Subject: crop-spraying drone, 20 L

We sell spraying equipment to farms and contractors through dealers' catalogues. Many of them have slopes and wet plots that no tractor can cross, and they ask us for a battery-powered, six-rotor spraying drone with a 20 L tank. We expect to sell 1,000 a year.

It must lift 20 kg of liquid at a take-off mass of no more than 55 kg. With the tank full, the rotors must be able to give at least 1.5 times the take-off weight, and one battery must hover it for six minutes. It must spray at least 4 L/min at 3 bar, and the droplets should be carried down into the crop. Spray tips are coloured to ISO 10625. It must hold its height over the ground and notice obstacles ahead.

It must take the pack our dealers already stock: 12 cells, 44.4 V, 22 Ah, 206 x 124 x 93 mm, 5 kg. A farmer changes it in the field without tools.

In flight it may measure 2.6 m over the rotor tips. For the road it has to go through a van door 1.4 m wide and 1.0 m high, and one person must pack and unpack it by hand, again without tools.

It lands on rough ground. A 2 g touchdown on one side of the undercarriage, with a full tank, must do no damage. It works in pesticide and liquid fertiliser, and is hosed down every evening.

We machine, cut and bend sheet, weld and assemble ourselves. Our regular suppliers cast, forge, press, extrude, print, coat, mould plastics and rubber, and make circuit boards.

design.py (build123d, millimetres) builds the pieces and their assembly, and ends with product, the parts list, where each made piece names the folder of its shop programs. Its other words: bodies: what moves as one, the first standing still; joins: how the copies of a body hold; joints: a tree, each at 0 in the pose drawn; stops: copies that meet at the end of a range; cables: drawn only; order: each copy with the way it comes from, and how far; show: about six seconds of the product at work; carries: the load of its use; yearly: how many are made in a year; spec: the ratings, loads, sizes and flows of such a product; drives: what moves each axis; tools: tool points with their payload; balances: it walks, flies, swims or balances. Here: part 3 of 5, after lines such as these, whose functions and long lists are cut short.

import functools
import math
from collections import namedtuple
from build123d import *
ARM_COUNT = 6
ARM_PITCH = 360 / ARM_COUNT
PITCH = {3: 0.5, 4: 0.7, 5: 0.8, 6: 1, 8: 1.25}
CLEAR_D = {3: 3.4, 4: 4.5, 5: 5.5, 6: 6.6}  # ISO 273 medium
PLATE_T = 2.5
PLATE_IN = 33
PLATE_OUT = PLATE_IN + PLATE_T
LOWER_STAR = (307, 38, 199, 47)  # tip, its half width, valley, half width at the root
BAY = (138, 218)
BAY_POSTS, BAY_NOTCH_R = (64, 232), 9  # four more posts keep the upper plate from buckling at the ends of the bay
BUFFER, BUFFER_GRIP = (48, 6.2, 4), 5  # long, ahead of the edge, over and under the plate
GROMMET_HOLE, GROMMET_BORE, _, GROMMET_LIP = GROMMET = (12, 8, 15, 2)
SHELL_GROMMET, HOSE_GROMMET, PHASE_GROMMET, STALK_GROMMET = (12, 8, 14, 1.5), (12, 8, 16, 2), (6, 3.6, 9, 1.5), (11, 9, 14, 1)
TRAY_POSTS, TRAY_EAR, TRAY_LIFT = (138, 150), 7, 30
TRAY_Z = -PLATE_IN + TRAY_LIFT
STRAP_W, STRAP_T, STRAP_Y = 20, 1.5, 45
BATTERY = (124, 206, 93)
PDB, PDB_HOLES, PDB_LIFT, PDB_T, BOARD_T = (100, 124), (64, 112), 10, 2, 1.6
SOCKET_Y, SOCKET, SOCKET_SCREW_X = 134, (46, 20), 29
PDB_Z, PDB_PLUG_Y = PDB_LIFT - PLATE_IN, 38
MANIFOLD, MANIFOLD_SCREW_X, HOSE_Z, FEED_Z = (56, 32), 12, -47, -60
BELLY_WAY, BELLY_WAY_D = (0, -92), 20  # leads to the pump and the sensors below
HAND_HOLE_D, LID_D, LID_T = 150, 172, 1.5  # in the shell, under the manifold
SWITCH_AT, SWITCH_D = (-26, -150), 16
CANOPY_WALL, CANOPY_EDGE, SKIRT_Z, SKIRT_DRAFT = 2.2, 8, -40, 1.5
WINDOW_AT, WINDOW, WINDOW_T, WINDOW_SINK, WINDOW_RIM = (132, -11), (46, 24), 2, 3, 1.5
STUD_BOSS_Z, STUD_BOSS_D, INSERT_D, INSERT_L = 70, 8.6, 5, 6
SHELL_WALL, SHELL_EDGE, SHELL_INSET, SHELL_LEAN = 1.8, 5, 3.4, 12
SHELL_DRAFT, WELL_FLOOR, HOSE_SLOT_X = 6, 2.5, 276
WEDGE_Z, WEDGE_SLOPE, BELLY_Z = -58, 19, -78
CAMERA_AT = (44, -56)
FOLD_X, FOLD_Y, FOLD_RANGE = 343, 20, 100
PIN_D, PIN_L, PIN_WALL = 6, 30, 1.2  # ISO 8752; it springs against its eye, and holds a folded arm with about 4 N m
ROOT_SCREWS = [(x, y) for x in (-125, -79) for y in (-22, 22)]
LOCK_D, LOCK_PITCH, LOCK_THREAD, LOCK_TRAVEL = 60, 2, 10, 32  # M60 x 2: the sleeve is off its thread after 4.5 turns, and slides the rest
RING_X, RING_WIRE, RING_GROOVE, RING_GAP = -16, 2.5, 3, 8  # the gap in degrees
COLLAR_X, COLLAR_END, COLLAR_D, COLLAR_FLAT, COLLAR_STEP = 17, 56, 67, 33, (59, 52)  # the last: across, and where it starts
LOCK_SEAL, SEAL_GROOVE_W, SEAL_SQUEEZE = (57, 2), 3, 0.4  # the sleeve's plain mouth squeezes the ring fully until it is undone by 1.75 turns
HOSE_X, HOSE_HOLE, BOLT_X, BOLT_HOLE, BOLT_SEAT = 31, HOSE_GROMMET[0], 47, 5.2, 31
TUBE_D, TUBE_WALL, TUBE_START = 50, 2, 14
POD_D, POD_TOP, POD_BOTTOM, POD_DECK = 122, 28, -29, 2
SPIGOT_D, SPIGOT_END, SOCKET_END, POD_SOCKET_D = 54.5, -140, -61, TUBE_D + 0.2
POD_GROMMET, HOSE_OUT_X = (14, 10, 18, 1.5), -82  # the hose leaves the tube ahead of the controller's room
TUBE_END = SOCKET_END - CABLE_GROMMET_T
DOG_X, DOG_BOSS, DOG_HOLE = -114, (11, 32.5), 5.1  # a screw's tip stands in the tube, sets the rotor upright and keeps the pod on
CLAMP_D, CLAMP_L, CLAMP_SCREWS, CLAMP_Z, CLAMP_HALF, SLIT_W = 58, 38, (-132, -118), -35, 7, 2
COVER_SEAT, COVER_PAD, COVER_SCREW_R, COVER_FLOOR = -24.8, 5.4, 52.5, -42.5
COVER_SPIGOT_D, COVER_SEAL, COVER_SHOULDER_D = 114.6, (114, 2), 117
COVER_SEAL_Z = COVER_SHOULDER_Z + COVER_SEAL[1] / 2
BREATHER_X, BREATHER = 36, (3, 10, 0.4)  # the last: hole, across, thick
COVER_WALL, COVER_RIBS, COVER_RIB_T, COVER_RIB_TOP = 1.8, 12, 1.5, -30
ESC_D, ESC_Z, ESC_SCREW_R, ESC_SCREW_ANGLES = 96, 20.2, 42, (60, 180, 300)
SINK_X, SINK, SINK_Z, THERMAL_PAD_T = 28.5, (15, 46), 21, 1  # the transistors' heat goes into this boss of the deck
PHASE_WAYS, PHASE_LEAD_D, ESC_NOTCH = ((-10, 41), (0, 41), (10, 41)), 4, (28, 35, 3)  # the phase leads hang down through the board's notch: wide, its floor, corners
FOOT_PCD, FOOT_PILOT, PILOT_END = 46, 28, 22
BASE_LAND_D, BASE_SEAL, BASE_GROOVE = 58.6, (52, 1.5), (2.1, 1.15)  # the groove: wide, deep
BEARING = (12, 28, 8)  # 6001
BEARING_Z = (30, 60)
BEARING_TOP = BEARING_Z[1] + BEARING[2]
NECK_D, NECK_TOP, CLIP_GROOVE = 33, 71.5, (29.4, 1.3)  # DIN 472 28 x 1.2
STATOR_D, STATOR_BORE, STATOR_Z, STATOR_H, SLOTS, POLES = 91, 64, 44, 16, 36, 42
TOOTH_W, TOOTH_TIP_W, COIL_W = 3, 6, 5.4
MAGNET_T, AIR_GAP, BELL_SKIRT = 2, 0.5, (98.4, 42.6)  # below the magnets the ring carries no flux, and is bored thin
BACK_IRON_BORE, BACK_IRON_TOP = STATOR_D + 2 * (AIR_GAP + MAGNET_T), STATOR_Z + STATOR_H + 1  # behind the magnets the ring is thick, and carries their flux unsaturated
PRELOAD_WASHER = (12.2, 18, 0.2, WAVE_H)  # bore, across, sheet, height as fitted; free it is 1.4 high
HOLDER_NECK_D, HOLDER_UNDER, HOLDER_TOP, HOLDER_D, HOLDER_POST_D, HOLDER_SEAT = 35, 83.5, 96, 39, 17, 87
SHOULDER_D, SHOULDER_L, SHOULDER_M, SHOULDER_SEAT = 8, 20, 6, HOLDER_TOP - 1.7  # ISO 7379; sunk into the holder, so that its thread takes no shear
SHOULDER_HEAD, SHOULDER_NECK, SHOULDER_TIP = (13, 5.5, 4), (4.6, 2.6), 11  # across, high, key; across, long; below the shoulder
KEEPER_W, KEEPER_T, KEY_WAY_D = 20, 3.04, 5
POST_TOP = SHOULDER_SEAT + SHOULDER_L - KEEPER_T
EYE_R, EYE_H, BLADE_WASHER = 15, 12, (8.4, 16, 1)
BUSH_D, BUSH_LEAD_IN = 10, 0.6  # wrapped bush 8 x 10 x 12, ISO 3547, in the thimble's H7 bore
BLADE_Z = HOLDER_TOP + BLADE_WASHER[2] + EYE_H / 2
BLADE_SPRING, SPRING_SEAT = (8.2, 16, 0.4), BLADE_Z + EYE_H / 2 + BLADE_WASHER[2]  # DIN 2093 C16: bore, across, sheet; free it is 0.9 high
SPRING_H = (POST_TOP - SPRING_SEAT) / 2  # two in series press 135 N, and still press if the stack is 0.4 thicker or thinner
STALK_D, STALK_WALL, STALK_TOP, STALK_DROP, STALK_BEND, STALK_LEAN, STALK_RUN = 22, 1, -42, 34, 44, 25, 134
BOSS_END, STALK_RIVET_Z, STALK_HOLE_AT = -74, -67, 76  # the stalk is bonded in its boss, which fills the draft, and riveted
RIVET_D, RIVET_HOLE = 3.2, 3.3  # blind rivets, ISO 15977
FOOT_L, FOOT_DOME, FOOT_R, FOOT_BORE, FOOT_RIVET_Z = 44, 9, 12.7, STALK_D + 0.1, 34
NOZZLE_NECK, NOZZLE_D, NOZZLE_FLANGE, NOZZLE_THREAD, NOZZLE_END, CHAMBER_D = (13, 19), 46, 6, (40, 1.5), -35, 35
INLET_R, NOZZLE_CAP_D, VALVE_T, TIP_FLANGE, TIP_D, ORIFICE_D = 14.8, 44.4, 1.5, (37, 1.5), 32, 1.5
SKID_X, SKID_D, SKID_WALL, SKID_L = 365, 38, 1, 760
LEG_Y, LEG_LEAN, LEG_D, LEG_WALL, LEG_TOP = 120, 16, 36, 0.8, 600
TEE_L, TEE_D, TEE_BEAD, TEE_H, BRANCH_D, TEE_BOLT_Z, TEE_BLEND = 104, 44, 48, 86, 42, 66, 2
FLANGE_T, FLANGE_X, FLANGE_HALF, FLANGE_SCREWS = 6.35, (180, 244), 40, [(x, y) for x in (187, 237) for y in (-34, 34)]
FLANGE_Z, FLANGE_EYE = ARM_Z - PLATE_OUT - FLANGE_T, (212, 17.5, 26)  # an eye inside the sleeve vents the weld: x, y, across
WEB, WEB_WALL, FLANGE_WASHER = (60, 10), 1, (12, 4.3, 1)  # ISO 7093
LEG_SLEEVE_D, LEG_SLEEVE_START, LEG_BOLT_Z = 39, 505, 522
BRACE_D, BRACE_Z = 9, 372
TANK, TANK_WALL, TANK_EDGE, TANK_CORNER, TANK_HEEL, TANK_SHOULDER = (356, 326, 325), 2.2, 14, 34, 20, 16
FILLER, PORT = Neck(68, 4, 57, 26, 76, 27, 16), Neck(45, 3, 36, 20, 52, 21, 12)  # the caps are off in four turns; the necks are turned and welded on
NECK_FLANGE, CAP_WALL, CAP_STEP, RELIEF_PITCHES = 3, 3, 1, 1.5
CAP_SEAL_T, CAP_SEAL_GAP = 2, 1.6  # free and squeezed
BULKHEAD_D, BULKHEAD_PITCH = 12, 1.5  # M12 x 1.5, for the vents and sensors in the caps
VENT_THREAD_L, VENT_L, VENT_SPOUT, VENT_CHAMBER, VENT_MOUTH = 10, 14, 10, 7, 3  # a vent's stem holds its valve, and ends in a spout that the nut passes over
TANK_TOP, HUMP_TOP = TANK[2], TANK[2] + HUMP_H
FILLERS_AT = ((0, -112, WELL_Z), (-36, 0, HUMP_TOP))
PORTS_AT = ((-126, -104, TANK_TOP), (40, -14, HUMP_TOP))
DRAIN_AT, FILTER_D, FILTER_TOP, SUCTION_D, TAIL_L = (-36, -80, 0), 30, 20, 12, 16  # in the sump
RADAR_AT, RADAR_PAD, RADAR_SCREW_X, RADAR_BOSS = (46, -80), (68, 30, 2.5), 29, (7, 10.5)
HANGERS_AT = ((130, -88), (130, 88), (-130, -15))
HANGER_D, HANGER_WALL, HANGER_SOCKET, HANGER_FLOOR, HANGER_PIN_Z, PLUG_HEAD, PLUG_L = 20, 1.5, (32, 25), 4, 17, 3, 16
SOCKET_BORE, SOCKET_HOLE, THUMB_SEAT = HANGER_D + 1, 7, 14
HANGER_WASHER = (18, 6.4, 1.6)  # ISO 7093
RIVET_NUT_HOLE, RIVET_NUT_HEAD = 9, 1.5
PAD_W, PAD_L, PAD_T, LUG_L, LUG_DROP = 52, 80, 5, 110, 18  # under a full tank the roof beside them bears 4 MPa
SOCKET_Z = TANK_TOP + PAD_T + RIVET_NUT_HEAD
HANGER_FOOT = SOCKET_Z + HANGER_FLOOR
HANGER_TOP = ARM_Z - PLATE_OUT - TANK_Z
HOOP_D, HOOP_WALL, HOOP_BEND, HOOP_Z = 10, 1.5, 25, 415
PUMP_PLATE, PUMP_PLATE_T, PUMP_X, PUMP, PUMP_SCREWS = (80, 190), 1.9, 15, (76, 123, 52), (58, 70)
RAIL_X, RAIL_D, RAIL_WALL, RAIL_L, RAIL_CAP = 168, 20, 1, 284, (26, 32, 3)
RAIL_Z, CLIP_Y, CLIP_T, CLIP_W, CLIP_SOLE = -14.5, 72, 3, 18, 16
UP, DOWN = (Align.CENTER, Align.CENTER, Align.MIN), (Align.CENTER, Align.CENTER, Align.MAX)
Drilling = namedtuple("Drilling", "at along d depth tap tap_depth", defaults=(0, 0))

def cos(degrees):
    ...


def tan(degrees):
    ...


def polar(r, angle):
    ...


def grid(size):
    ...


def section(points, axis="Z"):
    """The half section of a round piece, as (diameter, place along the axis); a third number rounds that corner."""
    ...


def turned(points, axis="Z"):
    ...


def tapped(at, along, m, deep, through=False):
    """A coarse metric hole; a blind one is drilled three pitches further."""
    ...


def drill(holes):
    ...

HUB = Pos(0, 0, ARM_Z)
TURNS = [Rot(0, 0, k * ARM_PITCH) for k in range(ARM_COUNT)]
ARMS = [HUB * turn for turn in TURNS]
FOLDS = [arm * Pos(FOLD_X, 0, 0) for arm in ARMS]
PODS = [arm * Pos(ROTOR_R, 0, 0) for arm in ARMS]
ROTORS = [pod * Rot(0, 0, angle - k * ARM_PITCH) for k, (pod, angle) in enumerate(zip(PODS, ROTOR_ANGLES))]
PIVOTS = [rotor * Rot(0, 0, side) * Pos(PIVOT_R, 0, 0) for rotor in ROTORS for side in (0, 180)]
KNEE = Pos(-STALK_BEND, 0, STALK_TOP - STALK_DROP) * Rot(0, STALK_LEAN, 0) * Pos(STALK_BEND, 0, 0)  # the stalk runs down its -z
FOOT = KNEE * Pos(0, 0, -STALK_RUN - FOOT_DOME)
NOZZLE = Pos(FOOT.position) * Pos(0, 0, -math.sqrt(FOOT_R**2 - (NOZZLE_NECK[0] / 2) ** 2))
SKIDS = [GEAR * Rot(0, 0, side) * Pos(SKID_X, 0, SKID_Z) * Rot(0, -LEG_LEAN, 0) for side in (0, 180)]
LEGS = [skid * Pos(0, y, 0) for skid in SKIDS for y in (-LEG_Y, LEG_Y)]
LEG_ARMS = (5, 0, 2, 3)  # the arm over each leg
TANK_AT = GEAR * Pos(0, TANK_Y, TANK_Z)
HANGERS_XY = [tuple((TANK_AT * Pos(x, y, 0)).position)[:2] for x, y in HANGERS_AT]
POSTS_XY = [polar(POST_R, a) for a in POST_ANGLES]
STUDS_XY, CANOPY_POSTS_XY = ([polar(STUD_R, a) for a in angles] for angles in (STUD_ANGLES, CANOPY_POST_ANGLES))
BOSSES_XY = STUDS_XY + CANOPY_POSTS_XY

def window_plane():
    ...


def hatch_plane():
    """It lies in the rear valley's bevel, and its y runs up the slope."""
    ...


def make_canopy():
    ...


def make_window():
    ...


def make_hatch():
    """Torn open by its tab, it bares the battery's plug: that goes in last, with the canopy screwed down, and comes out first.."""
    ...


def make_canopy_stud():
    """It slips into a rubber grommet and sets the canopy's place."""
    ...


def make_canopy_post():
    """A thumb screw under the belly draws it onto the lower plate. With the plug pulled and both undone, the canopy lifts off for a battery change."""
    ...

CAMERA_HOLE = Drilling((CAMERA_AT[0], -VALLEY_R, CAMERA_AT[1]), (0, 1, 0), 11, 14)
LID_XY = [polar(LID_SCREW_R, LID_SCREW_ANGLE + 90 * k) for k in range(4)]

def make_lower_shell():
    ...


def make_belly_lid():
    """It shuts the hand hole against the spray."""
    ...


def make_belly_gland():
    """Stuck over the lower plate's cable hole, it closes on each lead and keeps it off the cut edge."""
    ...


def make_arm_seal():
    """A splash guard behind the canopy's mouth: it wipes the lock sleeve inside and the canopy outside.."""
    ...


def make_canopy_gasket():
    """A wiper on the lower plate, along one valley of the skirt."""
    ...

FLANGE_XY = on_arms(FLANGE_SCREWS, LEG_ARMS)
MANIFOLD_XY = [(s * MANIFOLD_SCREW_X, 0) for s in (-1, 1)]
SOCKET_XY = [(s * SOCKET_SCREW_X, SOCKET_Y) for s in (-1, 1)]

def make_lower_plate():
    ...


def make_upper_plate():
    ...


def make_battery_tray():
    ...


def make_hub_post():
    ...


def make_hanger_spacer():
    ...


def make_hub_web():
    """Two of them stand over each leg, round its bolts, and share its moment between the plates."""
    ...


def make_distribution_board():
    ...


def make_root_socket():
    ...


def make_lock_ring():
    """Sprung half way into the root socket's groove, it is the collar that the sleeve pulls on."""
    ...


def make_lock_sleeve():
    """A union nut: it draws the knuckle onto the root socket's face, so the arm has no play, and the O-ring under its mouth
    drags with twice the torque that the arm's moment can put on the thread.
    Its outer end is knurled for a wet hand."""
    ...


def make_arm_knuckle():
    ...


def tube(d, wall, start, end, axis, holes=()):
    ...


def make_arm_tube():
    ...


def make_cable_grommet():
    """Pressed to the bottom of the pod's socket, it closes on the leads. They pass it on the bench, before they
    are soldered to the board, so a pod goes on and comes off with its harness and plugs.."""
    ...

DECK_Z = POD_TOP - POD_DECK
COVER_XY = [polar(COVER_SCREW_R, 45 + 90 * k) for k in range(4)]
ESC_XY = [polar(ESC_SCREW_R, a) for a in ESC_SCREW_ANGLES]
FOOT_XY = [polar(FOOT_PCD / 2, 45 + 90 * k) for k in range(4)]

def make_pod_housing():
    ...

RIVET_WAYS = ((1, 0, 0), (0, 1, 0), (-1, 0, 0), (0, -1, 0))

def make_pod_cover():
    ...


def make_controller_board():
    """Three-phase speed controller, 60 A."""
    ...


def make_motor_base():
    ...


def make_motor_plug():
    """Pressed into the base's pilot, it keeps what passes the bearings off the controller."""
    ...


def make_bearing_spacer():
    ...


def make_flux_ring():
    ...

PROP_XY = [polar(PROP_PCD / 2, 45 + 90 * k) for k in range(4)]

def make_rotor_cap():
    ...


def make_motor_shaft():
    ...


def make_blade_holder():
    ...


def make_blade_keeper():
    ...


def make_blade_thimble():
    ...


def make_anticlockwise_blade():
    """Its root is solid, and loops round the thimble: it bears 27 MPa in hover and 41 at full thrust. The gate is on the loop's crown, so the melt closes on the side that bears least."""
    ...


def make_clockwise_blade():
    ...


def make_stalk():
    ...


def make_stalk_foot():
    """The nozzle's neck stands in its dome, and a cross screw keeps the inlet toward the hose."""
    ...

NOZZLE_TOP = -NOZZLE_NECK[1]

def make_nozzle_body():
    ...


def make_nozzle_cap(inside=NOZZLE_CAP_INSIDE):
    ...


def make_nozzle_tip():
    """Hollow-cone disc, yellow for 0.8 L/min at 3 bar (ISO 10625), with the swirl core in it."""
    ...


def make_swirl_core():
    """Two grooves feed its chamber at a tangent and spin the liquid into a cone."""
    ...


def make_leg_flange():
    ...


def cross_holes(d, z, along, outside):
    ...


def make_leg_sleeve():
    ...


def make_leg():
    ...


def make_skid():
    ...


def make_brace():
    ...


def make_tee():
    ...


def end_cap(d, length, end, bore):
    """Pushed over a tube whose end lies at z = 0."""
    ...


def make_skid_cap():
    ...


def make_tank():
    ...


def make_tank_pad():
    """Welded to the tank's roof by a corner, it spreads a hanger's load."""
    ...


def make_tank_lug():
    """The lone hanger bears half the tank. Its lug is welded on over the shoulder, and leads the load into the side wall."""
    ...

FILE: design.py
def neck_thread(neck):
    """Where it starts at the lip, and ends over its relief."""
    return neck.high, NECK_FLANGE + RELIEF_PITCHES * neck.pitch


def neck_skin(neck):
    """From the lip down to the pilot that is spin-welded into the tank."""
    (start, end), root, pilot = neck_thread(neck), neck.d - 1.4 * neck.pitch, neck.bore + 3.9
    return [(root, start), (neck.d, start - 0.7 * neck.pitch), (neck.d, end), (root, end), (root, NECK_FLANGE), (neck.cap_d - 2, NECK_FLANGE), (neck.cap_d - 2, 0), (pilot, 0), (pilot, -3)]


def neck_ring(neck):
    with BuildPart() as ring:
        revolve(section([*neck_skin(neck), (neck.bore, -3), (neck.bore, neck.high)]), Axis.Z)
    return ring.part


def make_filler_neck():
    return neck_ring(FILLER)


def make_port_neck():
    return neck_ring(PORT)


def cap_thread(neck):
    """Where it starts behind the plain mouth, and ends under its relief."""
    return neck_thread(neck)[1] - neck.high - CAP_SEAL_GAP, -CAP_STEP - RELIEF_PITCHES * neck.pitch


def cap_seat(neck):
    return neck.d - 1.08 * neck.pitch - 0.8


def cap_mouth(neck):
    return [(neck.d + 0.6, CAP_WALL - neck.cap_h), (neck.d + 0.3, cap_thread(neck)[0])]


def screw_cap(neck, inside=None, port=True):
    """Its ceiling lies at z = 0; the port in its top takes a vent or a fitting."""
    rim, (start, end), hole = CAP_WALL - neck.cap_h, cap_thread(neck), BULKHEAD_D + 0.4 if port else 0
    inside = inside or [(neck.d, start), (neck.d, end), (neck.d + 0.2, end), (neck.d + 0.2, -CAP_STEP), (cap_seat(neck), -CAP_STEP)]
    with BuildPart() as cap:
        revolve(section([*cap_mouth(neck), *inside, (cap_seat(neck), 0), (hole, 0), (hole, CAP_WALL), (neck.cap_d - 9, CAP_WALL), (neck.cap_d - 4, CAP_WALL - 1), (neck.cap_d - 2.4, CAP_WALL - 3), (neck.cap_d - 1.8, rim)]), Axis.Z)
        with Locations((0, 0, rim)), PolarLocations(neck.cap_d / 2 - 1, neck.ribs):
            Cone(1.6, 1.2, neck.cap_h - CAP_WALL - 1, align=UP)
    return cap.part


def make_filler_cap():
    return screw_cap(FILLER)


def make_port_cap():
    return screw_cap(PORT)


def make_drain_cap():
    """It drains the tank, and lets the suction filter out for cleaning."""
    return screw_cap(PORT, port=False)


def ring(outside, inside, thick):
    return tube(outside, (outside - inside) / 2, 0, thick, "Z")


def make_filler_seal():
    return ring(cap_seat(FILLER) - 0.2, FILLER.bore - 3, CAP_SEAL_T)


def make_port_seal():
    return ring(cap_seat(PORT) - 0.2, PORT.bore - 3, CAP_SEAL_T)


# ================================================================ Tank cradle
HANGER_HOLES = cross_holes(6, SOCKET_Z + HANGER_PIN_Z, (1, 0, 0), HANGER_D)
PLUG_SKIN = [(HANGER_D - 2 * HANGER_WALL - 1.1, -PLUG_L), (HANGER_D - 2 * HANGER_WALL - 0.1, 0.5 - PLUG_L), (HANGER_D - 2 * HANGER_WALL - 0.1, -PLUG_HEAD), (HANGER_D, -PLUG_HEAD), (HANGER_D, 0)]
SOCKET_SKIN = [(HANGER_SOCKET[0] - 2, HANGER_SOCKET[1]), (HANGER_SOCKET[0], HANGER_SOCKET[1] - 1), (HANGER_SOCKET[0], 0)]
SOCKET_INSIDE = [(SOCKET_BORE + 3, HANGER_SOCKET[1]), (SOCKET_BORE, HANGER_SOCKET[1] - 1.5), (SOCKET_BORE, HANGER_FLOOR), (SOCKET_HOLE, HANGER_FLOOR)]
SOCKET_SEAT = Drilling((HANGER_SOCKET[0] / 2, 0, HANGER_PIN_Z), (-1, 0, 0), 10, HANGER_SOCKET[0] / 2 - THUMB_SEAT)
SOCKET_HOLES = [Drilling((THUMB_SEAT, 0, HANGER_PIN_Z), (-1, 0, 0), CLEAR_D[5], 7), tapped((-HANGER_SOCKET[0] / 2, 0, HANGER_PIN_Z), (1, 0, 0), 5, 7, True)]
HOOP_END, HOOP_BACK, HOOP_HALF = HANGERS_AT[0][0] - HANGER_D / 2, HANGERS_AT[2][0] - (HANGER_D + HOOP_D) / 2, HANGERS_AT[1][1]


def make_hanger():
    return tube(HANGER_D, HANGER_WALL, HANGER_FOOT, HANGER_TOP - PLUG_HEAD, "Z", HANGER_HOLES)

def make_hanger_plug():
    with BuildPart() as plug:
        revolve(section([(6, -PLUG_L), *PLUG_SKIN, (6, 0)]), Axis.Z)
    return plug.part


def make_hanger_socket():
    with BuildPart() as socket:
        revolve(section([*SOCKET_SKIN, (SOCKET_HOLE, 0), *SOCKET_INSIDE[::-1]]), Axis.Z)
        drill([SOCKET_SEAT, *SOCKET_HOLES])
    return socket.part


def make_hoop():
    with BuildPart() as hoop:
        with BuildLine():
            FilletPolyline((HOOP_END, -HOOP_HALF), (HOOP_BACK, -HOOP_HALF), (HOOP_BACK, HOOP_HALF), (HOOP_END, HOOP_HALF), radius=HOOP_BEND)
        with BuildSketch(Plane.YZ.offset(HOOP_END)):
            with Locations((-HOOP_HALF, 0)):
                Circle(HOOP_D / 2)
                Circle(HOOP_D / 2 - HOOP_WALL, mode=Mode.SUBTRACT)
        sweep()
    return hoop.part


def make_pump_plate():
    with BuildPart() as sheet:
        with BuildSketch():
            RectangleRounded(*PUMP_PLATE, 6)
            RectangleRounded(36, 110, 10, mode=Mode.SUBTRACT)
            with Locations(*grid(PUMP_SCREWS)):
                Circle(CLEAR_D[4] / 2, mode=Mode.SUBTRACT)
        extrude(amount=PUMP_PLATE_T)
    return sheet.part


def make_rail():
    return tube(RAIL_D, RAIL_WALL, -RAIL_L / 2, RAIL_L / 2, "Y")


def make_rail_clip():
    """An eye for the rail, whose sole is welded to the tank's heel straight above it, so that the floor has no hole."""
    heel = (0, RAIL_X - TANK[0] / 2 + TANK_HEEL - RAIL_Z)
    with BuildPart() as clip:
        for at, size, turn, side in (((0, 0), (CLIP_T + 0.5, heel[1] - CLIP_T / 2), 0, Align.MIN), (heel, (CLIP_SOLE, CLIP_T + 0.4), 45, Align.MAX)):
            with BuildSketch():
                with Locations(at):
                    Rectangle(*size, rotation=turn, align=(Align.CENTER, side))
            extrude(amount=CLIP_W / 2, both=True, taper=0.6)
        for d, grow, mode in ((RAIL_D + 2 * CLIP_T, -0.3, Mode.ADD), (RAIL_D - 0.1, 0.2, Mode.SUBTRACT)):
            revolve(section([(0, -CLIP_W / 2), (d + grow, -CLIP_W / 2), (d, 0), (d + grow, CLIP_W / 2), (0, CLIP_W / 2)]), Axis.Z, mode=mode)
    return clip.part


def make_rail_cap():
    return end_cap(*RAIL_CAP, RAIL_D)


# ================================================================ Standard parts
CAP_HEAD = {3: (5.5, 3, 2.5), 4: (7, 4, 3), 5: (8.5, 5, 4), 6: (10, 6, 5)}  # ISO 4762: across, high, key
BUTTON_HEAD = {3: (5.7, 1.65, 2), 4: (7.6, 2.2, 2.5), 5: (9.5, 2.75, 3), 6: (10.5, 3.3, 4)}  # ISO 7380
PAN_HEAD = {2.9: (5.5, 2.4)}  # ISO 7049
RIVET_HEAD = (6.7, 0.45, 1.3)  # across, rim, crown
LOCK_NUT = {4: (7, 5), 5: (8, 6.2)}  # ISO 10511: across flats, high
BEARING_RINGS = (18.2, 18.8)
RIVET_NUT = (13, 8.9, 24, 9, 21.5)  # head, body, length, thread from and to, all as set; without its bulge


def socket_screw(profile, key):
    top = profile[-1][1]
    with BuildPart() as screw:
        add(turned([(0, profile[0][1]), *profile, (0, top)]))
        with BuildSketch(Plane.XY.offset(top)):
            RegularPolygon(key / 2, 6, major_radius=False)
        extrude(amount=-key / 2, mode=Mode.SUBTRACT)
    return screw.part


def shank(m, length):
    return [(m - 1.2 * PITCH[m], -length), (m, 0.6 * PITCH[m] - length), (m, 0)]


def make_cap_screw(m, length):
    d, high, key = CAP_HEAD[m]
    return socket_screw([*shank(m, length), (d, 0), (d, 0.9 * high), (0.9 * d, high)], key)


def make_button_screw(m, length):
    d, high, key = BUTTON_HEAD[m]
    return socket_screw([*shank(m, length), (d, 0), (d, 0.15 * high), (0.9 * d, 0.4 * high), (1.25 * key, high)], key)


def make_tapping_screw(d, length):
    head, high = PAN_HEAD[d]
    return turned([(0, -length), (0.2 * d, -length), (d, 0.8 * d - length), (d, 0), (head, 0), (head, 0.6 * high), (0.7 * head, high), (0, high)])


def make_shoulder_screw():
    (head, high, key), (neck, relief) = SHOULDER_HEAD, SHOULDER_NECK
    return socket_screw([*shank(SHOULDER_M, SHOULDER_TIP)[:2], (SHOULDER_M, -relief), (neck, -relief), (neck, 0), (SHOULDER_D - 0.02, 0), (SHOULDER_D - 0.02, SHOULDER_L), (head, SHOULDER_L), (head, SHOULDER_L + high - 0.5), (head - 1, SHOULDER_L + high)], key)


def make_blade_bush():
    """Its joint, at -y, is turned toward the blade's tip, away from the load."""
    with BuildPart() as bush:
        Cylinder(BUSH_D / 2, EYE_H, align=UP)
        chamfer(bush.edges().filter_by(GeomType.CIRCLE), BUSH_LEAD_IN, BUSH_LEAD_IN * tan(20), reference=bush.faces().filter_by(GeomType.CYLINDER)[0])
        Cylinder(SHOULDER_D / 2, EYE_H, align=UP, mode=Mode.SUBTRACT)
        chamfer(bush.edges().filter_by(GeomType.CIRCLE).filter_by(lambda edge: abs(edge.radius - SHOULDER_D / 2) < 0.01), 0.2)
        Box(0.18, BUSH_D, EYE_H, align=(Align.CENTER, Align.MAX, Align.MIN), mode=Mode.SUBTRACT)
    return bush.part


def make_disc_spring():
    """As fitted; its outer edge stands on z = 0."""
    bore, d, sheet = BLADE_SPRING
    return turned([(d, 0), (d, sheet), (bore, SPRING_H), (bore, SPRING_H - sheet)])


def make_thumb_screw(m, length, neck_d, neck, head):
    with BuildPart() as screw:
        add(turned([(0, -length), *shank(m, length), (neck_d, 0), (neck_d, neck), (head, neck), (head, neck + 5), (head - 2, neck + 6), (0, neck + 6)]))
        with Locations((0, 0, neck + 3)), PolarLocations(head / 2 + 0.6, 10):
            Cylinder(1.4, 8, mode=Mode.SUBTRACT)
    return screw.part


def make_lock_nut(m):
    flats, high = LOCK_NUT[m]
    with BuildPart() as nut:
        with BuildSketch():
            RegularPolygon(flats / 2, 6, major_radius=False)
        extrude(amount=0.75 * high)
        Cylinder(0.45 * flats, high, align=UP)
        Cylinder(m / 2, high, align=UP, mode=Mode.SUBTRACT)
    return nut.part


def make_standoff(m, length, flats):
    with BuildPart() as standoff:
        with BuildSketch():
            RegularPolygon(flats / 2, 6, major_radius=False)
        extrude(amount=length)
        drill([Drilling((0, 0, z), (0, 0, s), m, min(10, length / 2)) for z, s in ((0, 1), (length, -1))])
    return standoff.part


def make_hinge_pin():
    """As fitted, still pressing on its holes; free it is 6.5 across."""
    bore, d = PIN_D - 2 * PIN_WALL, PIN_D + 0.04
    with BuildPart() as pin:
        revolve(section([(bore, 0), (PIN_D - PIN_WALL, 0), (d, 1.3), (d, PIN_L - 1.3), (PIN_D - PIN_WALL, PIN_L), (bore, PIN_L)]), Axis.Z)
        Box(PIN_D, 0.7, PIN_L, align=(Align.MIN, Align.CENTER, Align.MIN), mode=Mode.SUBTRACT)
    return pin.part


def make_insert():
    return tube(INSERT_D, (INSERT_D - 4) / 2, -INSERT_L, 0, "Z")


def make_blind_rivet(grip):
    (head, rim, crown), tail = RIVET_HEAD, -grip - RIVET_D
    return turned([(0, tail), (RIVET_D - 1, tail), (RIVET_HOLE, tail + 1), (RIVET_HOLE, 0), (head, 0), (head, rim), (0.6 * head, crown - 0.2), (2, crown), (2, rim), (0, rim)])


def make_rivet_nut(head, body, length, start, end):
    return turned([(0, -length), (body - 1, -length), (body, 0.5 - length), (body, 0), (head, 0), (head, RIVET_NUT_HEAD), (7.2, RIVET_NUT_HEAD), (7.2, -start), (6, -start), (6, -end), (0, -end)])


def make_grommet(hole, bore, d, lip, panel):
    with BuildPart() as grommet:
        revolve(section([(bore, -lip), (d, -lip), (d, 0), (hole, 0), (hole, panel), (d, panel), (d, panel + lip), (bore, panel + lip)]), Axis.Z)
        fillet(grommet.edges().filter_by(GeomType.CIRCLE).filter_by(lambda edge: abs(edge.radius - d / 2) < 0.01), 0.4 * lip)
    return grommet.part


def make_tube_grommet(hole, bore, d, lip, tube_d, wall):
    """As it lies round a tube whose axis is z."""
    with BuildPart() as grommet:
        add(tube(d, (d - bore) / 2, -tube_d, 0, "X"))
        add(tube(tube_d + 2 * lip, wall + 2 * lip, -d, d, "Z"), mode=Mode.INTERSECT)
        add(tube(tube_d, wall, -d, d, "Z", [Drilling((0, 0, 0), (-1, 0, 0), hole, tube_d)]), mode=Mode.SUBTRACT)
    return grommet.part


def make_o_ring(bore, cord):
    with BuildPart() as seal:
        Torus((bore + cord) / 2, cord / 2)
    return seal.part


def make_circlip():
    outer, width, lug, gap = CLIP_GROOVE[0] / 2, 2.9, 4.8, 5.4
    with BuildPart() as clip:
        with BuildSketch():
            Circle(outer)
            with Locations((0, -0.2 * width)):
                Circle(outer - 0.8 * width, mode=Mode.SUBTRACT)
            with Locations(*[(s * 4.7, 0.6 * lug - outer + 1) for s in (-1, 1)]):
                Circle(2)
                Circle(1, mode=Mode.SUBTRACT)
            Rectangle(gap, 2 * outer, align=(Align.CENTER, Align.MAX), mode=Mode.SUBTRACT)
        extrude(amount=1.2)
    return clip.part


def make_wave_washer(bore, d, sheet, high):
    def wave(radius):
        return Edge.make_spline([(*polar(radius, a), (high - sheet) / 2 * (1 + cos(3 * a))) for a in range(0, 360, 10)], periodic=True)

    with BuildPart() as washer:
        extrude(Face.make_surface_from_curves(wave(bore / 2), wave(d / 2)), amount=sheet, dir=(0, 0, 1))
    return washer.part


def make_push_in_fitting():
    with BuildPart() as fitting:
        with BuildSketch():
            RegularPolygon(6, 6, major_radius=False, rotation=30)
        extrude(amount=4)
        add(turned([(0, -4), (5, -4), (5, 0), (11.8, 0), (11.8, 16.5), (8, 16.5), (8, 17.6), (10, 17.6), (10, FITTING_H), (0, FITTING_H)]))
        drill([Drilling((0, 0, FITTING_H), (0, 0, -1), d, deep) for d, deep in ((6.2, 17), (2.5, FITTING_H + 4))])
    return fitting.part


# ================================================================ Bought units
FITTING_H = 19
MODULES = {  # on the upper plate: x, y, then size
    "Flight controller": (0, -144, (72, 44, 22)),
    "Power module": (-95, -48, (36, 56, 16)),
    "CAN hub": (95, -48, (36, 50, 14)),
    "Radio": (95, 46, (40, 56, 22)),
    "RTK receiver": (-93, 46, (34, 50, 14)),
}
LAMP_AT, ANTENNA_R, ANTENNA_ARMS, ANTENNA = (128, -28), 185, (2, 4), (36, 20)
FRONT_RADAR_AT, FRONT_RADAR, TERRAIN_RADAR, RADAR_EAR_T = (-4, -181), (58, 18, 32), (46, 46, 16), 2
CAMERA_Y, CAMERA, LENS_L, SWITCH_L = -190, (19, 16, 19), 8, 14
PLUG_H, METER, METER_PORT_Z, PROBE_L = 22, (56, 35), 19, 340
PUMP_INLET, PUMP_OUTLET, PUMP_LEAD = (15, -PUMP[1] / 2, 21), (PUMP[0] / 2, -25, 21), (0, PUMP[1] / 2, 26)


def make_stator():
    """Coated laminations with a coil on each tooth."""
    yoke, coil = STATOR_BORE / 2 + 3.5, 8
    with BuildPart() as stator:
        with BuildSketch():
            Circle(yoke)
            with PolarLocations(yoke + coil / 2, SLOTS):
                Rectangle(coil + 2, TOOTH_W)
            with PolarLocations(STATOR_D / 2, SLOTS):
                Rectangle(3, TOOTH_TIP_W)
            Circle(STATOR_D / 2, mode=Mode.INTERSECT)
            Circle(STATOR_BORE / 2, mode=Mode.SUBTRACT)
        extrude(amount=STATOR_H)
        with Locations((0, 0, STATOR_H / 2)), PolarLocations(yoke + coil / 2 + 0.2, SLOTS):
            Box(coil - 0.6, COIL_W, STATOR_H + 6)
    return stator.part


def make_magnet_ring():
    with BuildPart() as magnets:
        with BuildSketch():
            Circle(BACK_IRON_BORE / 2 - 0.02)
            Circle(STATOR_D / 2 + AIR_GAP, mode=Mode.SUBTRACT)
            with PolarLocations(STATOR_D / 2 + AIR_GAP, POLES):
                Rectangle(2 * MAGNET_T - 1, 1.4, mode=Mode.SUBTRACT)
        extrude(amount=STATOR_H + 1)
    return magnets.part


def make_case(size, corner=4):
    with BuildPart() as case:
        with BuildSketch():
            RectangleRounded(size[0], size[1], corner)
        extrude(amount=size[2])
        if size[2] > 5:
            chamfer(case.edges().group_by(Axis.Z)[-1], 1.5)
    return case.part


def make_puck(d, high):
    return turned([(0, 0), (d, 0), (d, 0.6 * high), (0.7 * d, high), (0, high)])


def make_terrain_radar():
    with BuildPart() as radar:
        add(make_case(TERRAIN_RADAR))
        with BuildSketch(Plane.XY.offset(RADAR_BOSS[1] - RADAR_PAD[2])):
            SlotCenterToCenter(2 * RADAR_SCREW_X, 10)
            with GridLocations(2 * RADAR_SCREW_X, 0, 2, 1):
                Circle(1.6, mode=Mode.SUBTRACT)
        extrude(amount=RADAR_EAR_T)
    return radar.part


def make_safety_switch():
    """Its face lies below z = 0, on the panel."""
    return turned([(0, -1.5), (SWITCH_D + 1, -1.5), (SWITCH_D + 3, 0), (SWITCH_D, 0), (SWITCH_D, SWITCH_L), (0, SWITCH_L)])


def make_battery_buffer():
    """A rubber channel on the bay's edge, which lies along x; its nose, toward -y, presses on the pack."""
    length, nose, over = BUFFER
    with BuildPart() as buffer:
        with BuildSketch(Plane.YZ):
            Polygon((BUFFER_GRIP, -over), (BUFFER_GRIP, PLATE_T + over), (-nose / 2, PLATE_T + over), (-nose, PLATE_T), (-nose, -over), align=None)
            Rectangle(BUFFER_GRIP, PLATE_T, align=Align.MIN, mode=Mode.SUBTRACT)
        extrude(amount=length / 2, both=True)
    return buffer.part


def make_camera():
    with BuildPart() as camera:
        Box(*CAMERA, align=(Align.CENTER, Align.MIN, Align.CENTER))
        Cylinder(CAMERA_HOLE.d / 2 - 0.04, LENS_L, rotation=(90, 0, 0), align=UP)
    return camera.part


def make_battery_strap():
    with BuildPart() as strap:
        with BuildSketch(Plane.XZ):
            RectangleRounded(BATTERY[0] + 2 * STRAP_T, BATTERY[2] + PLATE_T + 2 * STRAP_T, STRAP_T)
            Rectangle(BATTERY[0], BATTERY[2] + PLATE_T, mode=Mode.SUBTRACT)
        extrude(amount=STRAP_W / 2, both=True)
    return strap.part


def make_battery_socket():
    with BuildPart() as socket:
        with BuildSketch():
            SlotOverall(2 * SOCKET_SCREW_X + 10, SOCKET[1])
        extrude(amount=-6)
        with BuildSketch(Plane.XY.offset(-14)):
            RectangleRounded(*SOCKET, 3)
        extrude(amount=14 + PLATE_T + 6)
        with BuildSketch(Plane.XY.offset(PLATE_T + 6)):
            RectangleRounded(SOCKET[0] - 3, SOCKET[1] - 3, 2)
        extrude(amount=-10, mode=Mode.SUBTRACT)
        drill([Drilling((x, 0, 0), (0, 0, -1), 3, 6) for x, y in SOCKET_XY])
    return socket.part


def make_battery_plug():
    with BuildPart() as plug:
        with BuildSketch():
            RectangleRounded(SOCKET[0] - 3, SOCKET[1] - 3, 2)
        extrude(amount=-10)
        with BuildSketch():
            RectangleRounded(*SOCKET, 3)
        extrude(amount=PLUG_H - 6)
    return plug.part


def make_manifold():
    """Six outlets and one inlet; its top lies at z = 0."""
    ports = [(k * ARM_PITCH, HOSE_Z + PLATE_OUT, 6) for k in range(ARM_COUNT)] + [(-ARM_PITCH, FEED_Z + PLATE_OUT, 8)]
    with BuildPart() as manifold:
        Cylinder(MANIFOLD[0] / 2 - 8, MANIFOLD[1], align=DOWN)
        for mode, grow in ((Mode.ADD, 5), (Mode.SUBTRACT, 0.2)):
            for angle, z, d in ports:
                with Locations(Plane((0, 0, z), z_dir=(*polar(1, angle), 0))):
                    Cylinder((d + grow) / 2, MANIFOLD[0] / 2, align=UP, mode=mode)
        drill([Drilling((0, 0, -7), (0, 0, -1), 16, MANIFOLD[1] - 9)] + [Drilling((x, y, 0), (0, 0, -1), 4, 6.5) for x, y in MANIFOLD_XY])
    return manifold.part


def make_pump():
    w, length, high = PUMP
    with BuildPart() as pump:
        with BuildSketch():
            RectangleRounded(w, PUMP_SCREWS[1] + 14, 6)
        extrude(amount=8)
        with Locations((0, 0, high / 2)):
            Cylinder(high / 2 - 1, length / 2, rotation=(-90, 0, 0), align=UP)
        with BuildSketch(Plane.XZ):
            with Locations((0, high / 2 + 1)):
                RectangleRounded(w - 16, high - 2, 10)
        extrude(amount=length / 2 - 10)
        for at, along, d in ((PUMP_INLET, (0, 1, 0), 15), (PUMP_OUTLET, (-1, 0, 0), 13)):  # push-in ports for 10 and 8 mm tube
            with Locations(Plane(at, z_dir=along)):
                Cylinder(d / 2, 12, align=UP)
        drill([Drilling((x, y, 0), (0, 0, 1), 4, 8) for x, y in grid(PUMP_SCREWS)])
    return pump.part


def make_flow_meter():
    d, high = METER
    with BuildPart() as meter:
        add(turned([(0, -CAP_WALL - 14), (BULKHEAD_D, -CAP_WALL - 14), (BULKHEAD_D, 0), (26, 0), (26, 9), (d, 11), (d, high - 5), (d - 10, high), (0, high)]))
        with Locations((0, 0, METER_PORT_Z)):
            Cylinder(7.5, d / 2 + 10, rotation=(90, 0, 0), align=UP)
        drill([Drilling((0, 0, -CAP_WALL - 14), (0, 0, 1), 8, CAP_WALL + 18 + METER_PORT_Z), Drilling((0, 0, METER_PORT_Z), (0, -1, 0), 7, d / 2 + 10), Drilling((0, -d / 2 - 10, METER_PORT_Z), (0, 1, 0), 10.2, 16)])
    return meter.part


def make_hose_tail():
    """It is the flow meter's nut too."""
    return turned([(BULKHEAD_D, 0), (18, 0), (18, -TAIL_L), (9.6, -TAIL_L - 2), (9.6, -2 * TAIL_L), (7, -2 * TAIL_L), (7, -TAIL_L), (BULKHEAD_D, -TAIL_L)])


def make_suction_filter():
    """A mesh cup, pushed into the drain's neck; its hose is long enough to draw it out for cleaning."""
    low, collar, top = 2 - PORT.high, PORT.bore + 0.06, FILTER_TOP + TAIL_L
    return turned([(0, low), (collar, low), (collar, low + 5), (FILTER_D, low + 7), (FILTER_D, FILTER_TOP), (9.6, FILTER_TOP), (9.6, top), (7, top), (7, FILTER_TOP - 2), (FILTER_D - 3, FILTER_TOP - 2), (FILTER_D - 3, low + 2), (0, low + 2)])


def make_level_sensor():
    return turned([(0, -PROBE_L), (8, -PROBE_L), (8, -12), (BULKHEAD_D, -10), (BULKHEAD_D, 0), (28, 0), (28, 9), (22, 13), (0, 13)])


def make_vent():
    """A two-way valve: it lets in air as fast as the pump empties the tank, and stays shut against sloshing liquid."""
    stem = [(VENT_CHAMBER, -VENT_L), (VENT_SPOUT, -VENT_L), (VENT_SPOUT, -VENT_THREAD_L), (BULKHEAD_D, -VENT_THREAD_L), (BULKHEAD_D, 0)]
    return turned([*stem, (30, 0), (28, 1.5), (VENT_MOUTH, 1.5), (VENT_MOUTH, 0), (VENT_CHAMBER, -2)])


def make_panel_nut(d, flats, high):
    with BuildPart() as nut:
        with BuildSketch():
            RegularPolygon(flats / 2, 6, major_radius=False)
            Circle(d / 2, mode=Mode.SUBTRACT)
        extrude(amount=-high)
    return nut.part


def make_drip_valve():
    """A rubber rim, which the nozzle's cap squeezes, round a strainer with a check valve."""
    squeeze, rim = 0.15 * VALVE_T, NOZZLE_THREAD[0] - 2
    return turned([(4, -VALVE_T), (TIP_D - 8, -VALVE_T), (TIP_D - 8, -VALVE_T - squeeze), (rim, -VALVE_T - squeeze), (rim, squeeze), (CHAMBER_D - 1, squeeze), (CHAMBER_D - 1, 0), (18, 0), (16, 7), (4, 7)])


# ================================================================ Assembly
FLIP = Rot(180, 0, 0)


def placed(piece, places):
    return [place * piece for place in places]


def within(frames, *places):
    return [frame * place for frame in frames for place in places]


def above(points, z):
    return [Pos(x, y, z) for x, y in points]


def below(points, z):
    return [Pos(x, y, z) * FLIP for x, y in points]


def aimed(at, along):
    return Plane(at, z_dir=along).location


ROOT_SCREW_XY = [(FOLD_X + x, y) for x, y in ROOT_SCREWS]
BLADE_PLACES = [[pivot * Pos(0, 0, BLADE_Z) for n, pivot in enumerate(PIVOTS) if n // 2 % 2 == hand] for hand in (0, 1)]
BOSS_R, FOOT_RIVET_R, STALK_BORE_R = STALK_D / 2 + 2.5, FOOT_R + 0.42, STALK_D / 2 - STALK_WALL
STALK_RIVETS = within(PODS, *[aimed((x * BOSS_R, y * BOSS_R, STALK_RIVET_Z), (x, y, 0)) for x, y, z in RIVET_WAYS])
FOOT_RIVETS = within(PODS, *[FOOT * aimed((0, s * FOOT_RIVET_R, FOOT_RIVET_Z), (0, s, 0)) for s in (1, -1)])
HOOP_TOP = HOOP_Z + HOOP_D / 2
PUMP_AT = TANK_AT * Pos(PUMP_X, 0, HOOP_TOP + PUMP_PLATE_T)
FILLER_PLACES, PORT_PLACES = within([TANK_AT], *map(Pos, FILLERS_AT)), within([TANK_AT], *map(Pos, PORTS_AT), Pos(DRAIN_AT) * FLIP)
FILLER_TOPS, PORT_TOPS = (within(places, Pos(0, 0, neck.high + CAP_SEAL_GAP)) for places, neck in ((FILLER_PLACES, FILLER), (PORT_PLACES, PORT)))
SENSOR_AT, METER_AT = within(PORT_TOPS[:2], Pos(0, 0, CAP_WALL))
RADAR_PLACE, SWITCH_PLACE = TANK_AT * Pos(*RADAR_AT, 0) * FLIP, HUB * Pos(*SWITCH_AT, BELLY_Z)
HANGER_PLACES = [TANK_AT * Pos(x, y, 0) * Rot(0, 0, 0 if x > 0 else 180) for x, y in HANGERS_AT]
SOCKET_PLACES = within(HANGER_PLACES, Pos(0, 0, SOCKET_Z))
RAILS = [TANK_AT * Rot(0, 0, side) * Pos(RAIL_X, 0, RAIL_Z) for side in (180, 0)]
OUTWARD = [1 if n % 2 else -1 for n in range(len(LEGS))]  # along the skid, away from its middle

if __name__ == "__main__":
    assembly = Compound(children=[
        HUB * Pos(0, 0, -PLATE_OUT) * make_lower_plate(),  # Lower plate-1
        HUB * Pos(0, 0, PLATE_IN) * make_upper_plate(),  # Upper plate-1
        HUB * make_canopy(),  # Canopy-1
        HUB * window_plane().location * Pos(0, 0, -WINDOW_SINK - CANOPY_WALL - WINDOW_T) * make_window(),  # Window-1
        HUB * hatch_plane().location * make_hatch(),  # Hatch-1
        *placed(make_insert(), within([HUB], *below(BOSSES_XY, STUD_BOSS_Z))),  # Canopy insert
        *placed(make_canopy_stud(), within([HUB], *above(STUDS_XY, 0))),  # Canopy stud
        *placed(make_grommet(*GROMMET, PLATE_T), within([HUB], *above(STUDS_XY, PLATE_IN))),  # Grommet
        *placed(make_canopy_post(), within([HUB], *above(CANOPY_POSTS_XY, 0))),  # Canopy post
        *placed(make_thumb_screw(6, 10, GROMMET_BORE + 0.5, 50, 22), within([HUB], *below(CANOPY_POSTS_XY, -PLATE_OUT))),  # Canopy screw
        *placed(make_grommet(*SHELL_GROMMET, SHELL_WALL), within([HUB], *above(CANOPY_POSTS_XY, BELLY_Z))),  # Shell grommet
        *placed(make_canopy_gasket(), within(ARMS, Rot(0, 0, ARM_PITCH / 2) * Pos(0, 0, -PLATE_IN))),  # Canopy gasket
        *placed(make_arm_seal(), within(ARMS, Plane.YZ.offset(LOWER_STAR[0]).location)),  # Arm seal
        HUB * make_lower_shell(),  # Lower shell-1
        HUB * Pos(0, 0, BELLY_Z - LID_T) * make_belly_lid(),  # Belly lid-1
        *placed(make_tapping_screw(2.9, 9.5), within([HUB], *below(LID_XY, BELLY_Z - LID_T))),  # Lid screw
        HUB * Pos(*BELLY_WAY, -PLATE_IN) * make_belly_gland(),  # Belly gland-1
        *placed(make_hub_post(), within([HUB], *above(POSTS_XY + grid(BAY_POSTS), 0))),  # Hub post
        *placed(make_button_screw(4, 10), within([HUB], *below(grid(BAY_POSTS), -PLATE_OUT), *above(POSTS_XY + grid(BAY_POSTS), PLATE_OUT))),  # Post screw
        *placed(make_button_screw(4, 12), within([HUB], *below(POSTS_XY, -PLATE_OUT - WELL_FLOOR))),  # Shell screw
        # power and avionics
        *placed(make_standoff(3, PDB_LIFT, 5.5), within([HUB], *above(grid(PDB_HOLES), -PLATE_IN))),  # Board standoff
        *placed(make_button_screw(3, 6), within([HUB], *below(grid(PDB_HOLES), -PLATE_OUT), *above(grid(PDB_HOLES), PDB_Z + PDB_T))),  # Board screw
        HUB * Pos(0, 0, PDB_Z) * make_distribution_board(),  # Distribution board-1
        *placed(make_standoff(4, TRAY_LIFT, 7), within([HUB], *above(grid(TRAY_POSTS), -PLATE_IN))),  # Tray post
        *placed(make_button_screw(4, 10), within([HUB], *below(grid(TRAY_POSTS), -PLATE_OUT), *above(grid(TRAY_POSTS), TRAY_Z + PLATE_T))),  # Tray screw
        HUB * Pos(0, 0, TRAY_Z) * make_battery_tray(),  # Battery tray-1
        HUB * Pos(0, 0, TRAY_Z + PLATE_T) * make_case(BATTERY, 6),  # Battery-1
        *placed(make_battery_strap(), within([HUB], *above([(0, -STRAP_Y), (0, STRAP_Y)], TRAY_Z + (BATTERY[2] + PLATE_T) / 2))),  # Battery strap
        *placed(make_battery_buffer(), [HUB * Rot(0, 0, side) * Pos(0, BAY[1] / 2, PLATE_IN) for side in (0, 180)]),  # Battery buffer
        HUB * Pos(0, SOCKET_Y, PLATE_IN) * make_battery_socket(),  # Battery socket-1
        *placed(make_button_screw(3, 8), within([HUB], *above(SOCKET_XY, PLATE_OUT))),  # Socket screw
        HUB * Pos(0, SOCKET_Y, PLATE_OUT + 6) * make_battery_plug(),  # Battery plug-1
        HUB * Pos(*MODULES["Flight controller"][:2], PLATE_OUT) * make_case(MODULES["Flight controller"][2]),  # Flight controller-1
        HUB * Pos(*MODULES["Power module"][:2], PLATE_OUT) * make_case(MODULES["Power module"][2]),  # Power module-1
        HUB * Pos(*MODULES["CAN hub"][:2], PLATE_OUT) * make_case(MODULES["CAN hub"][2]),  # CAN hub-1
        HUB * Pos(*MODULES["Radio"][:2], PLATE_OUT) * make_case(MODULES["Radio"][2]),  # Radio-1
        HUB * Pos(*MODULES["RTK receiver"][:2], PLATE_OUT) * make_case(MODULES["RTK receiver"][2]),  # RTK receiver-1
        *placed(make_puck(*ANTENNA), [ARMS[k] * Pos(ANTENNA_R, 0, PLATE_OUT) for k in ANTENNA_ARMS]),  # Antenna
        HUB * Pos(*LAMP_AT, PLATE_OUT) * make_puck(20, 16),  # Status lamp-1
        HUB * Pos(*FRONT_RADAR_AT, -PLATE_OUT) * FLIP * make_case(FRONT_RADAR),  # Obstacle radar-1
        SWITCH_PLACE * make_safety_switch(),  # Safety switch-1
        SWITCH_PLACE * Pos(0, 0, SHELL_WALL) * FLIP * make_panel_nut(SWITCH_D, 19, 3),  # Switch nut-1
        HUB * Pos(CAMERA_AT[0], CAMERA_Y, CAMERA_AT[1]) * make_camera(),  # Camera-1
        HUB * Pos(0, 0, -PLATE_OUT) * make_manifold(),  # Manifold-1
        *placed(make_button_screw(4, 8), within([HUB], *above(MANIFOLD_XY, -PLATE_IN))),  # Manifold screw
        # arms
        *placed(make_root_socket(), FOLDS),  # Root socket
        *placed(make_button_screw(4, 10), within(ARMS, *below(ROOT_SCREW_XY, -PLATE_OUT))),  # Lower root screw
        *placed(make_button_screw(4, 10), within(ARMS, *above(ROOT_SCREW_XY, PLATE_OUT))),  # Upper root screw
        *placed(make_lock_sleeve(), FOLDS),  # Lock sleeve
        *placed(make_lock_ring(), within(FOLDS, Plane.YZ.offset(RING_X).location * Rot(0, 0, RING_GAP / 2))),  # Lock ring
        *placed(make_arm_knuckle(), FOLDS),  # Arm knuckle
        *placed(make_o_ring(*LOCK_SEAL), within(FOLDS, Plane.YZ.offset(LOCK_THREAD + SEAL_GROOVE_W / 2).location)),  # Lock seal
        *placed(make_hinge_pin(), within(FOLDS, Pos(0, FOLD_Y, -PIN_L / 2))),  # Hinge pin
        *placed(make_arm_tube(), within(FOLDS, Pos(TUBE_START, 0, 0))),  # Arm tube

        *placed(make_grommet(*HOSE_GROMMET, 2.5), within(FOLDS, Pos(HOSE_X, 0, -COLLAR_FLAT))),  # Hose grommet
        *placed(make_cable_grommet(), within(PODS, Plane.YZ.offset(TUBE_END).location)),  # Cable grommet
        *placed(make_cap_screw(5, 70), within(FOLDS, Pos(BOLT_X, 0, BOLT_SEAT))),  # Arm bolt
        *placed(make_lock_nut(5), within(FOLDS, Pos(BOLT_X, 0, -BOLT_SEAT) * FLIP)),  # Arm nut
        # pods
        *placed(make_pod_housing(), PODS),  # Pod housing
        *placed(make_cap_screw(4, 14), within(PODS, *[aimed((x, CLAMP_HALF - 0.5, CLAMP_Z), (0, 1, 0)) for x in CLAMP_SCREWS])),  # Clamp screw
        *placed(make_button_screw(5, 10), within(PODS, Pos(DOG_X, 0, DOG_BOSS[1]))),  # Dog screw
        *placed(make_case((*SINK, THERMAL_PAD_T), 2), within(PODS, Pos(SINK_X, 0, ESC_Z))),  # Thermal pad
        *placed(make_grommet(*PHASE_GROMMET, POD_DECK), within(PODS, *above(PHASE_WAYS, DECK_Z))),  # Phase grommet
        *placed(make_controller_board(), within(PODS, Pos(0, 0, ESC_Z) * FLIP)),  # Controller board
        *placed(make_button_screw(3, 6), within(PODS, *below(ESC_XY, ESC_Z - BOARD_T))),  # Controller screw
        *placed(make_pod_cover(), PODS),  # Pod cover
        *placed(make_o_ring(*COVER_SEAL), within(PODS, Pos(0, 0, COVER_SEAL_Z))),  # Cover seal
        *placed(make_tube_grommet(*POD_GROMMET, SPIGOT_D, (SPIGOT_D - TUBE_D) / 2 + TUBE_WALL), within(PODS, Pos(HOSE_OUT_X, 0, 0) * Rot(0, -90, 0))),  # Pod grommet
        *placed(turned([(0, 0), (BREATHER[1], 0), BREATHER[1:], (0, BREATHER[2])]), within(PODS, Pos(BREATHER_X, 0, COVER_FLOOR + COVER_WALL))),  # Breather
        *placed(make_cap_screw(3, 12), within(PODS, *below(COVER_XY, COVER_SEAT - COVER_PAD))),  # Cover screw
        # motors
        *placed(make_motor_base(), PODS),  # Motor base
        *placed(make_o_ring(*BASE_SEAL), within(PODS, Pos(0, 0, POD_TOP + BASE_GROOVE[1] / 2))),  # Base seal
        *placed(make_motor_plug(), within(PODS, Pos(0, 0, PILOT_END))),  # Motor plug
        *placed(make_cap_screw(4, 10), within(PODS, *below(FOOT_XY, DECK_Z))),  # Motor screw
        *placed(ring(BEARING[1], BEARING_RINGS[1], BEARING[2]), within(PODS, *[Pos(0, 0, z) for z in BEARING_Z])),  # Bearing outer ring
        *placed(ring(BEARING_RINGS[0], BEARING[0], BEARING[2]), within(ROTORS, *[Pos(0, 0, z) for z in BEARING_Z])),  # Bearing inner ring
        *placed(make_bearing_spacer(), PODS),  # Bearing spacer
        *placed(make_circlip(), within(PODS, Pos(0, 0, BEARING_TOP))),  # Circlip
        *placed(make_stator(), within(PODS, Pos(0, 0, STATOR_Z))),  # Stator
        *placed(make_magnet_ring(), within(ROTORS, Pos(0, 0, STATOR_Z - 0.5))),  # Magnet ring
        *placed(make_flux_ring(), ROTORS),  # Flux ring
        *placed(make_rotor_cap(), ROTORS),  # Rotor cap
        *placed(make_motor_shaft(), ROTORS),  # Motor shaft
        *placed(make_wave_washer(*PRELOAD_WASHER), within(ROTORS, Pos(0, 0, BEARING_TOP))),  # Preload washer
        *placed(ring(15, 5.3, 1), within(ROTORS, Pos(0, 0, BEARING_Z[0] - 1))),  # Shaft washer
        *placed(make_button_screw(5, 10), within(ROTORS, Pos(0, 0, BEARING_Z[0] - 1) * FLIP)),  # Shaft screw
        # propellers
        *placed(make_blade_holder(), ROTORS),  # Blade holder
        *placed(make_cap_screw(4, 14), within(ROTORS, *above(PROP_XY, HOLDER_SEAT))),  # Holder screw
        *placed(make_clockwise_blade(), BLADE_PLACES[0]),  # Clockwise blade
        *placed(make_anticlockwise_blade(), BLADE_PLACES[1]),  # Anticlockwise blade
        *placed(make_blade_thimble(), within(PIVOTS, Pos(0, 0, BLADE_Z))),  # Blade thimble
        *placed(make_blade_bush(), within(PIVOTS, Pos(0, 0, BLADE_Z - EYE_H / 2) * Rot(0, 0, 90))),  # Blade bush
        *placed(ring(BLADE_WASHER[1], BLADE_WASHER[0], BLADE_WASHER[2]), within(PIVOTS, Pos(0, 0, HOLDER_TOP))),  # Lower blade washer
        *placed(ring(BLADE_WASHER[1], BLADE_WASHER[0], BLADE_WASHER[2]), within(PIVOTS, Pos(0, 0, BLADE_Z + EYE_H / 2))),  # Upper blade washer
        *placed(make_disc_spring(), within(PIVOTS, Pos(0, 0, SPRING_SEAT))),  # Lower blade spring
        *placed(make_disc_spring(), within(PIVOTS, Pos(0, 0, POST_TOP) * FLIP)),  # Upper blade spring
        *placed(make_blade_keeper(), within(ROTORS, Pos(0, 0, POST_TOP))),  # Blade keeper
        *placed(make_button_screw(6, 12), within(ROTORS, Pos(0, 0, POST_TOP + KEEPER_T))),  # Keeper screw
        *placed(make_shoulder_screw(), within(PIVOTS, Pos(0, 0, SHOULDER_SEAT))),  # Blade bolt
        # nozzles
        *placed(make_stalk(), PODS),  # Stalk
        *placed(make_blind_rivet(BOSS_R - STALK_BORE_R), STALK_RIVETS),  # Stalk rivet
        *placed(make_tube_grommet(*STALK_GROMMET, STALK_D, STALK_WALL), within(PODS, KNEE * Pos(0, 0, -STALK_HOLE_AT))),  # Stalk grommet
        *placed(make_stalk_foot(), within(PODS, FOOT)),  # Stalk foot
        *placed(make_blind_rivet(FOOT_RIVET_R - STALK_BORE_R), FOOT_RIVETS),  # Foot rivet
        *placed(make_nozzle_body(), within(PODS, NOZZLE)),  # Nozzle body
        *placed(make_tapping_screw(2.9, 16), within(PODS, FOOT * aimed((0, -FOOT_R - 0.02, 0), (0, -1, 0)))),  # Nozzle screw
        *placed(make_push_in_fitting(), within(PODS, NOZZLE * Pos(-INLET_R, 0, NOZZLE_TOP))),  # Nozzle fitting
        *placed(make_drip_valve(), within(PODS, NOZZLE * Pos(0, 0, NOZZLE_END))),  # Drip valve
        *placed(make_swirl_core(), within(PODS, NOZZLE)),  # Swirl core
        *placed(make_nozzle_tip(), within(PODS, NOZZLE)),  # Nozzle tip
        *placed(make_nozzle_cap(), within(PODS, NOZZLE)),  # Nozzle cap
        # landing gear
        *placed(make_leg_flange(), [TURNS[k] * Pos(0, 0, FLANGE_Z) * (Pos() if s > 0 else Pos(0, 0, FLANGE_T) * FLIP) for k, s in zip(LEG_ARMS, OUTWARD)]),  # Leg flange
        *placed(make_hub_web(), within([ARMS[k] for k in LEG_ARMS], *[Pos(sum(FLANGE_X) / 2, y, 0) for x, y in FLANGE_SCREWS[:2]])),  # Hub web
        *placed(ring(*FLANGE_WASHER), within([HUB], *above(FLANGE_XY, PLATE_OUT))),  # Flange washer
        *placed(make_cap_screw(4, 80), within([HUB], *above(FLANGE_XY, PLATE_OUT + FLANGE_WASHER[2]))),  # Flange screw
        *placed(make_leg_sleeve(), LEGS),  # Leg sleeve
        *placed(make_leg(), [leg * Rot(0, 0, 90 - 90 * s) for leg, s in zip(LEGS, OUTWARD)]),  # Leg
        *placed(make_button_screw(5, 50), within(LEGS, aimed((LEG_SLEEVE_D / 2, 0, LEG_BOLT_Z), (1, 0, 0)))),  # Leg bolt
        *placed(make_lock_nut(5), within(LEGS, aimed((-LEG_SLEEVE_D / 2, 0, LEG_BOLT_Z), (-1, 0, 0)))),  # Leg nut
        *placed(make_brace(), within(SKIDS, Pos(0, 0, BRACE_Z))),  # Brace
        *placed(make_button_screw(4, 12), [leg * aimed((0, s * LEG_D / 2, BRACE_Z), (0, s, 0)) for leg, s in zip(LEGS, OUTWARD)]),  # Brace screw
        *placed(make_tee(), LEGS),  # Tee
        *placed(make_cap_screw(4, 50), [leg * aimed((0, s * BRANCH_D / 2, TEE_BOLT_Z), (0, s, 0)) for leg, s in zip(LEGS, OUTWARD)]),  # Tee bolt
        *placed(make_lock_nut(4), [leg * aimed((0, -s * BRANCH_D / 2, TEE_BOLT_Z), (0, -s, 0)) for leg, s in zip(LEGS, OUTWARD)]),  # Tee nut
        *placed(make_cap_screw(4, 50), within(LEGS, aimed((TEE_D / 2, 0, 0), (1, 0, 0)))),  # Skid bolt
        *placed(make_lock_nut(4), within(LEGS, aimed((-TEE_D / 2, 0, 0), (-1, 0, 0)))),  # Skid nut
        *placed(make_skid(), SKIDS),  # Skid
        *placed(make_skid_cap(), within(SKIDS, *[aimed((0, s * SKID_L / 2, 0), (0, s, 0)) for s in (-1, 1)])),  # Skid cap
        # cradle and pump
        *placed(make_hanger(), HANGER_PLACES),  # Hanger
        *placed(make_hanger_plug(), within(HANGER_PLACES, Pos(0, 0, HANGER_TOP))),  # Hanger plug
        *placed(make_hanger_spacer(), within([HUB], *above(HANGERS_XY, 0))),  # Hanger spacer
        *placed(ring(*HANGER_WASHER), within([HUB], *above(HANGERS_XY, PLATE_OUT))),  # Hanger washer
        *placed(make_cap_screw(6, 90), within([HUB], *above(HANGERS_XY, PLATE_OUT + HANGER_WASHER[2]))),  # Hanger bolt
        TANK_AT * Pos(0, 0, HOOP_Z) * make_hoop(),  # Hoop-1
        TANK_AT * Pos(PUMP_X, 0, HOOP_TOP) * make_pump_plate(),  # Pump plate-1
        PUMP_AT * make_pump(),  # Pump-1
        *placed(make_button_screw(4, 8), within([PUMP_AT], *below(grid(PUMP_SCREWS), -PUMP_PLATE_T))),  # Pump screw
        # tank
        TANK_AT * make_tank(),  # Tank-1
        *placed(make_tank_pad(), within([TANK_AT], *above(HANGERS_AT[:2], TANK_TOP))),  # Tank pad
        TANK_AT * Pos(*HANGERS_AT[2], TANK_TOP) * make_tank_lug(),  # Tank lug-1
        *placed(make_rivet_nut(*RIVET_NUT), within([TANK_AT], *above(HANGERS_AT, TANK_TOP + PAD_T))),  # Rivet nut
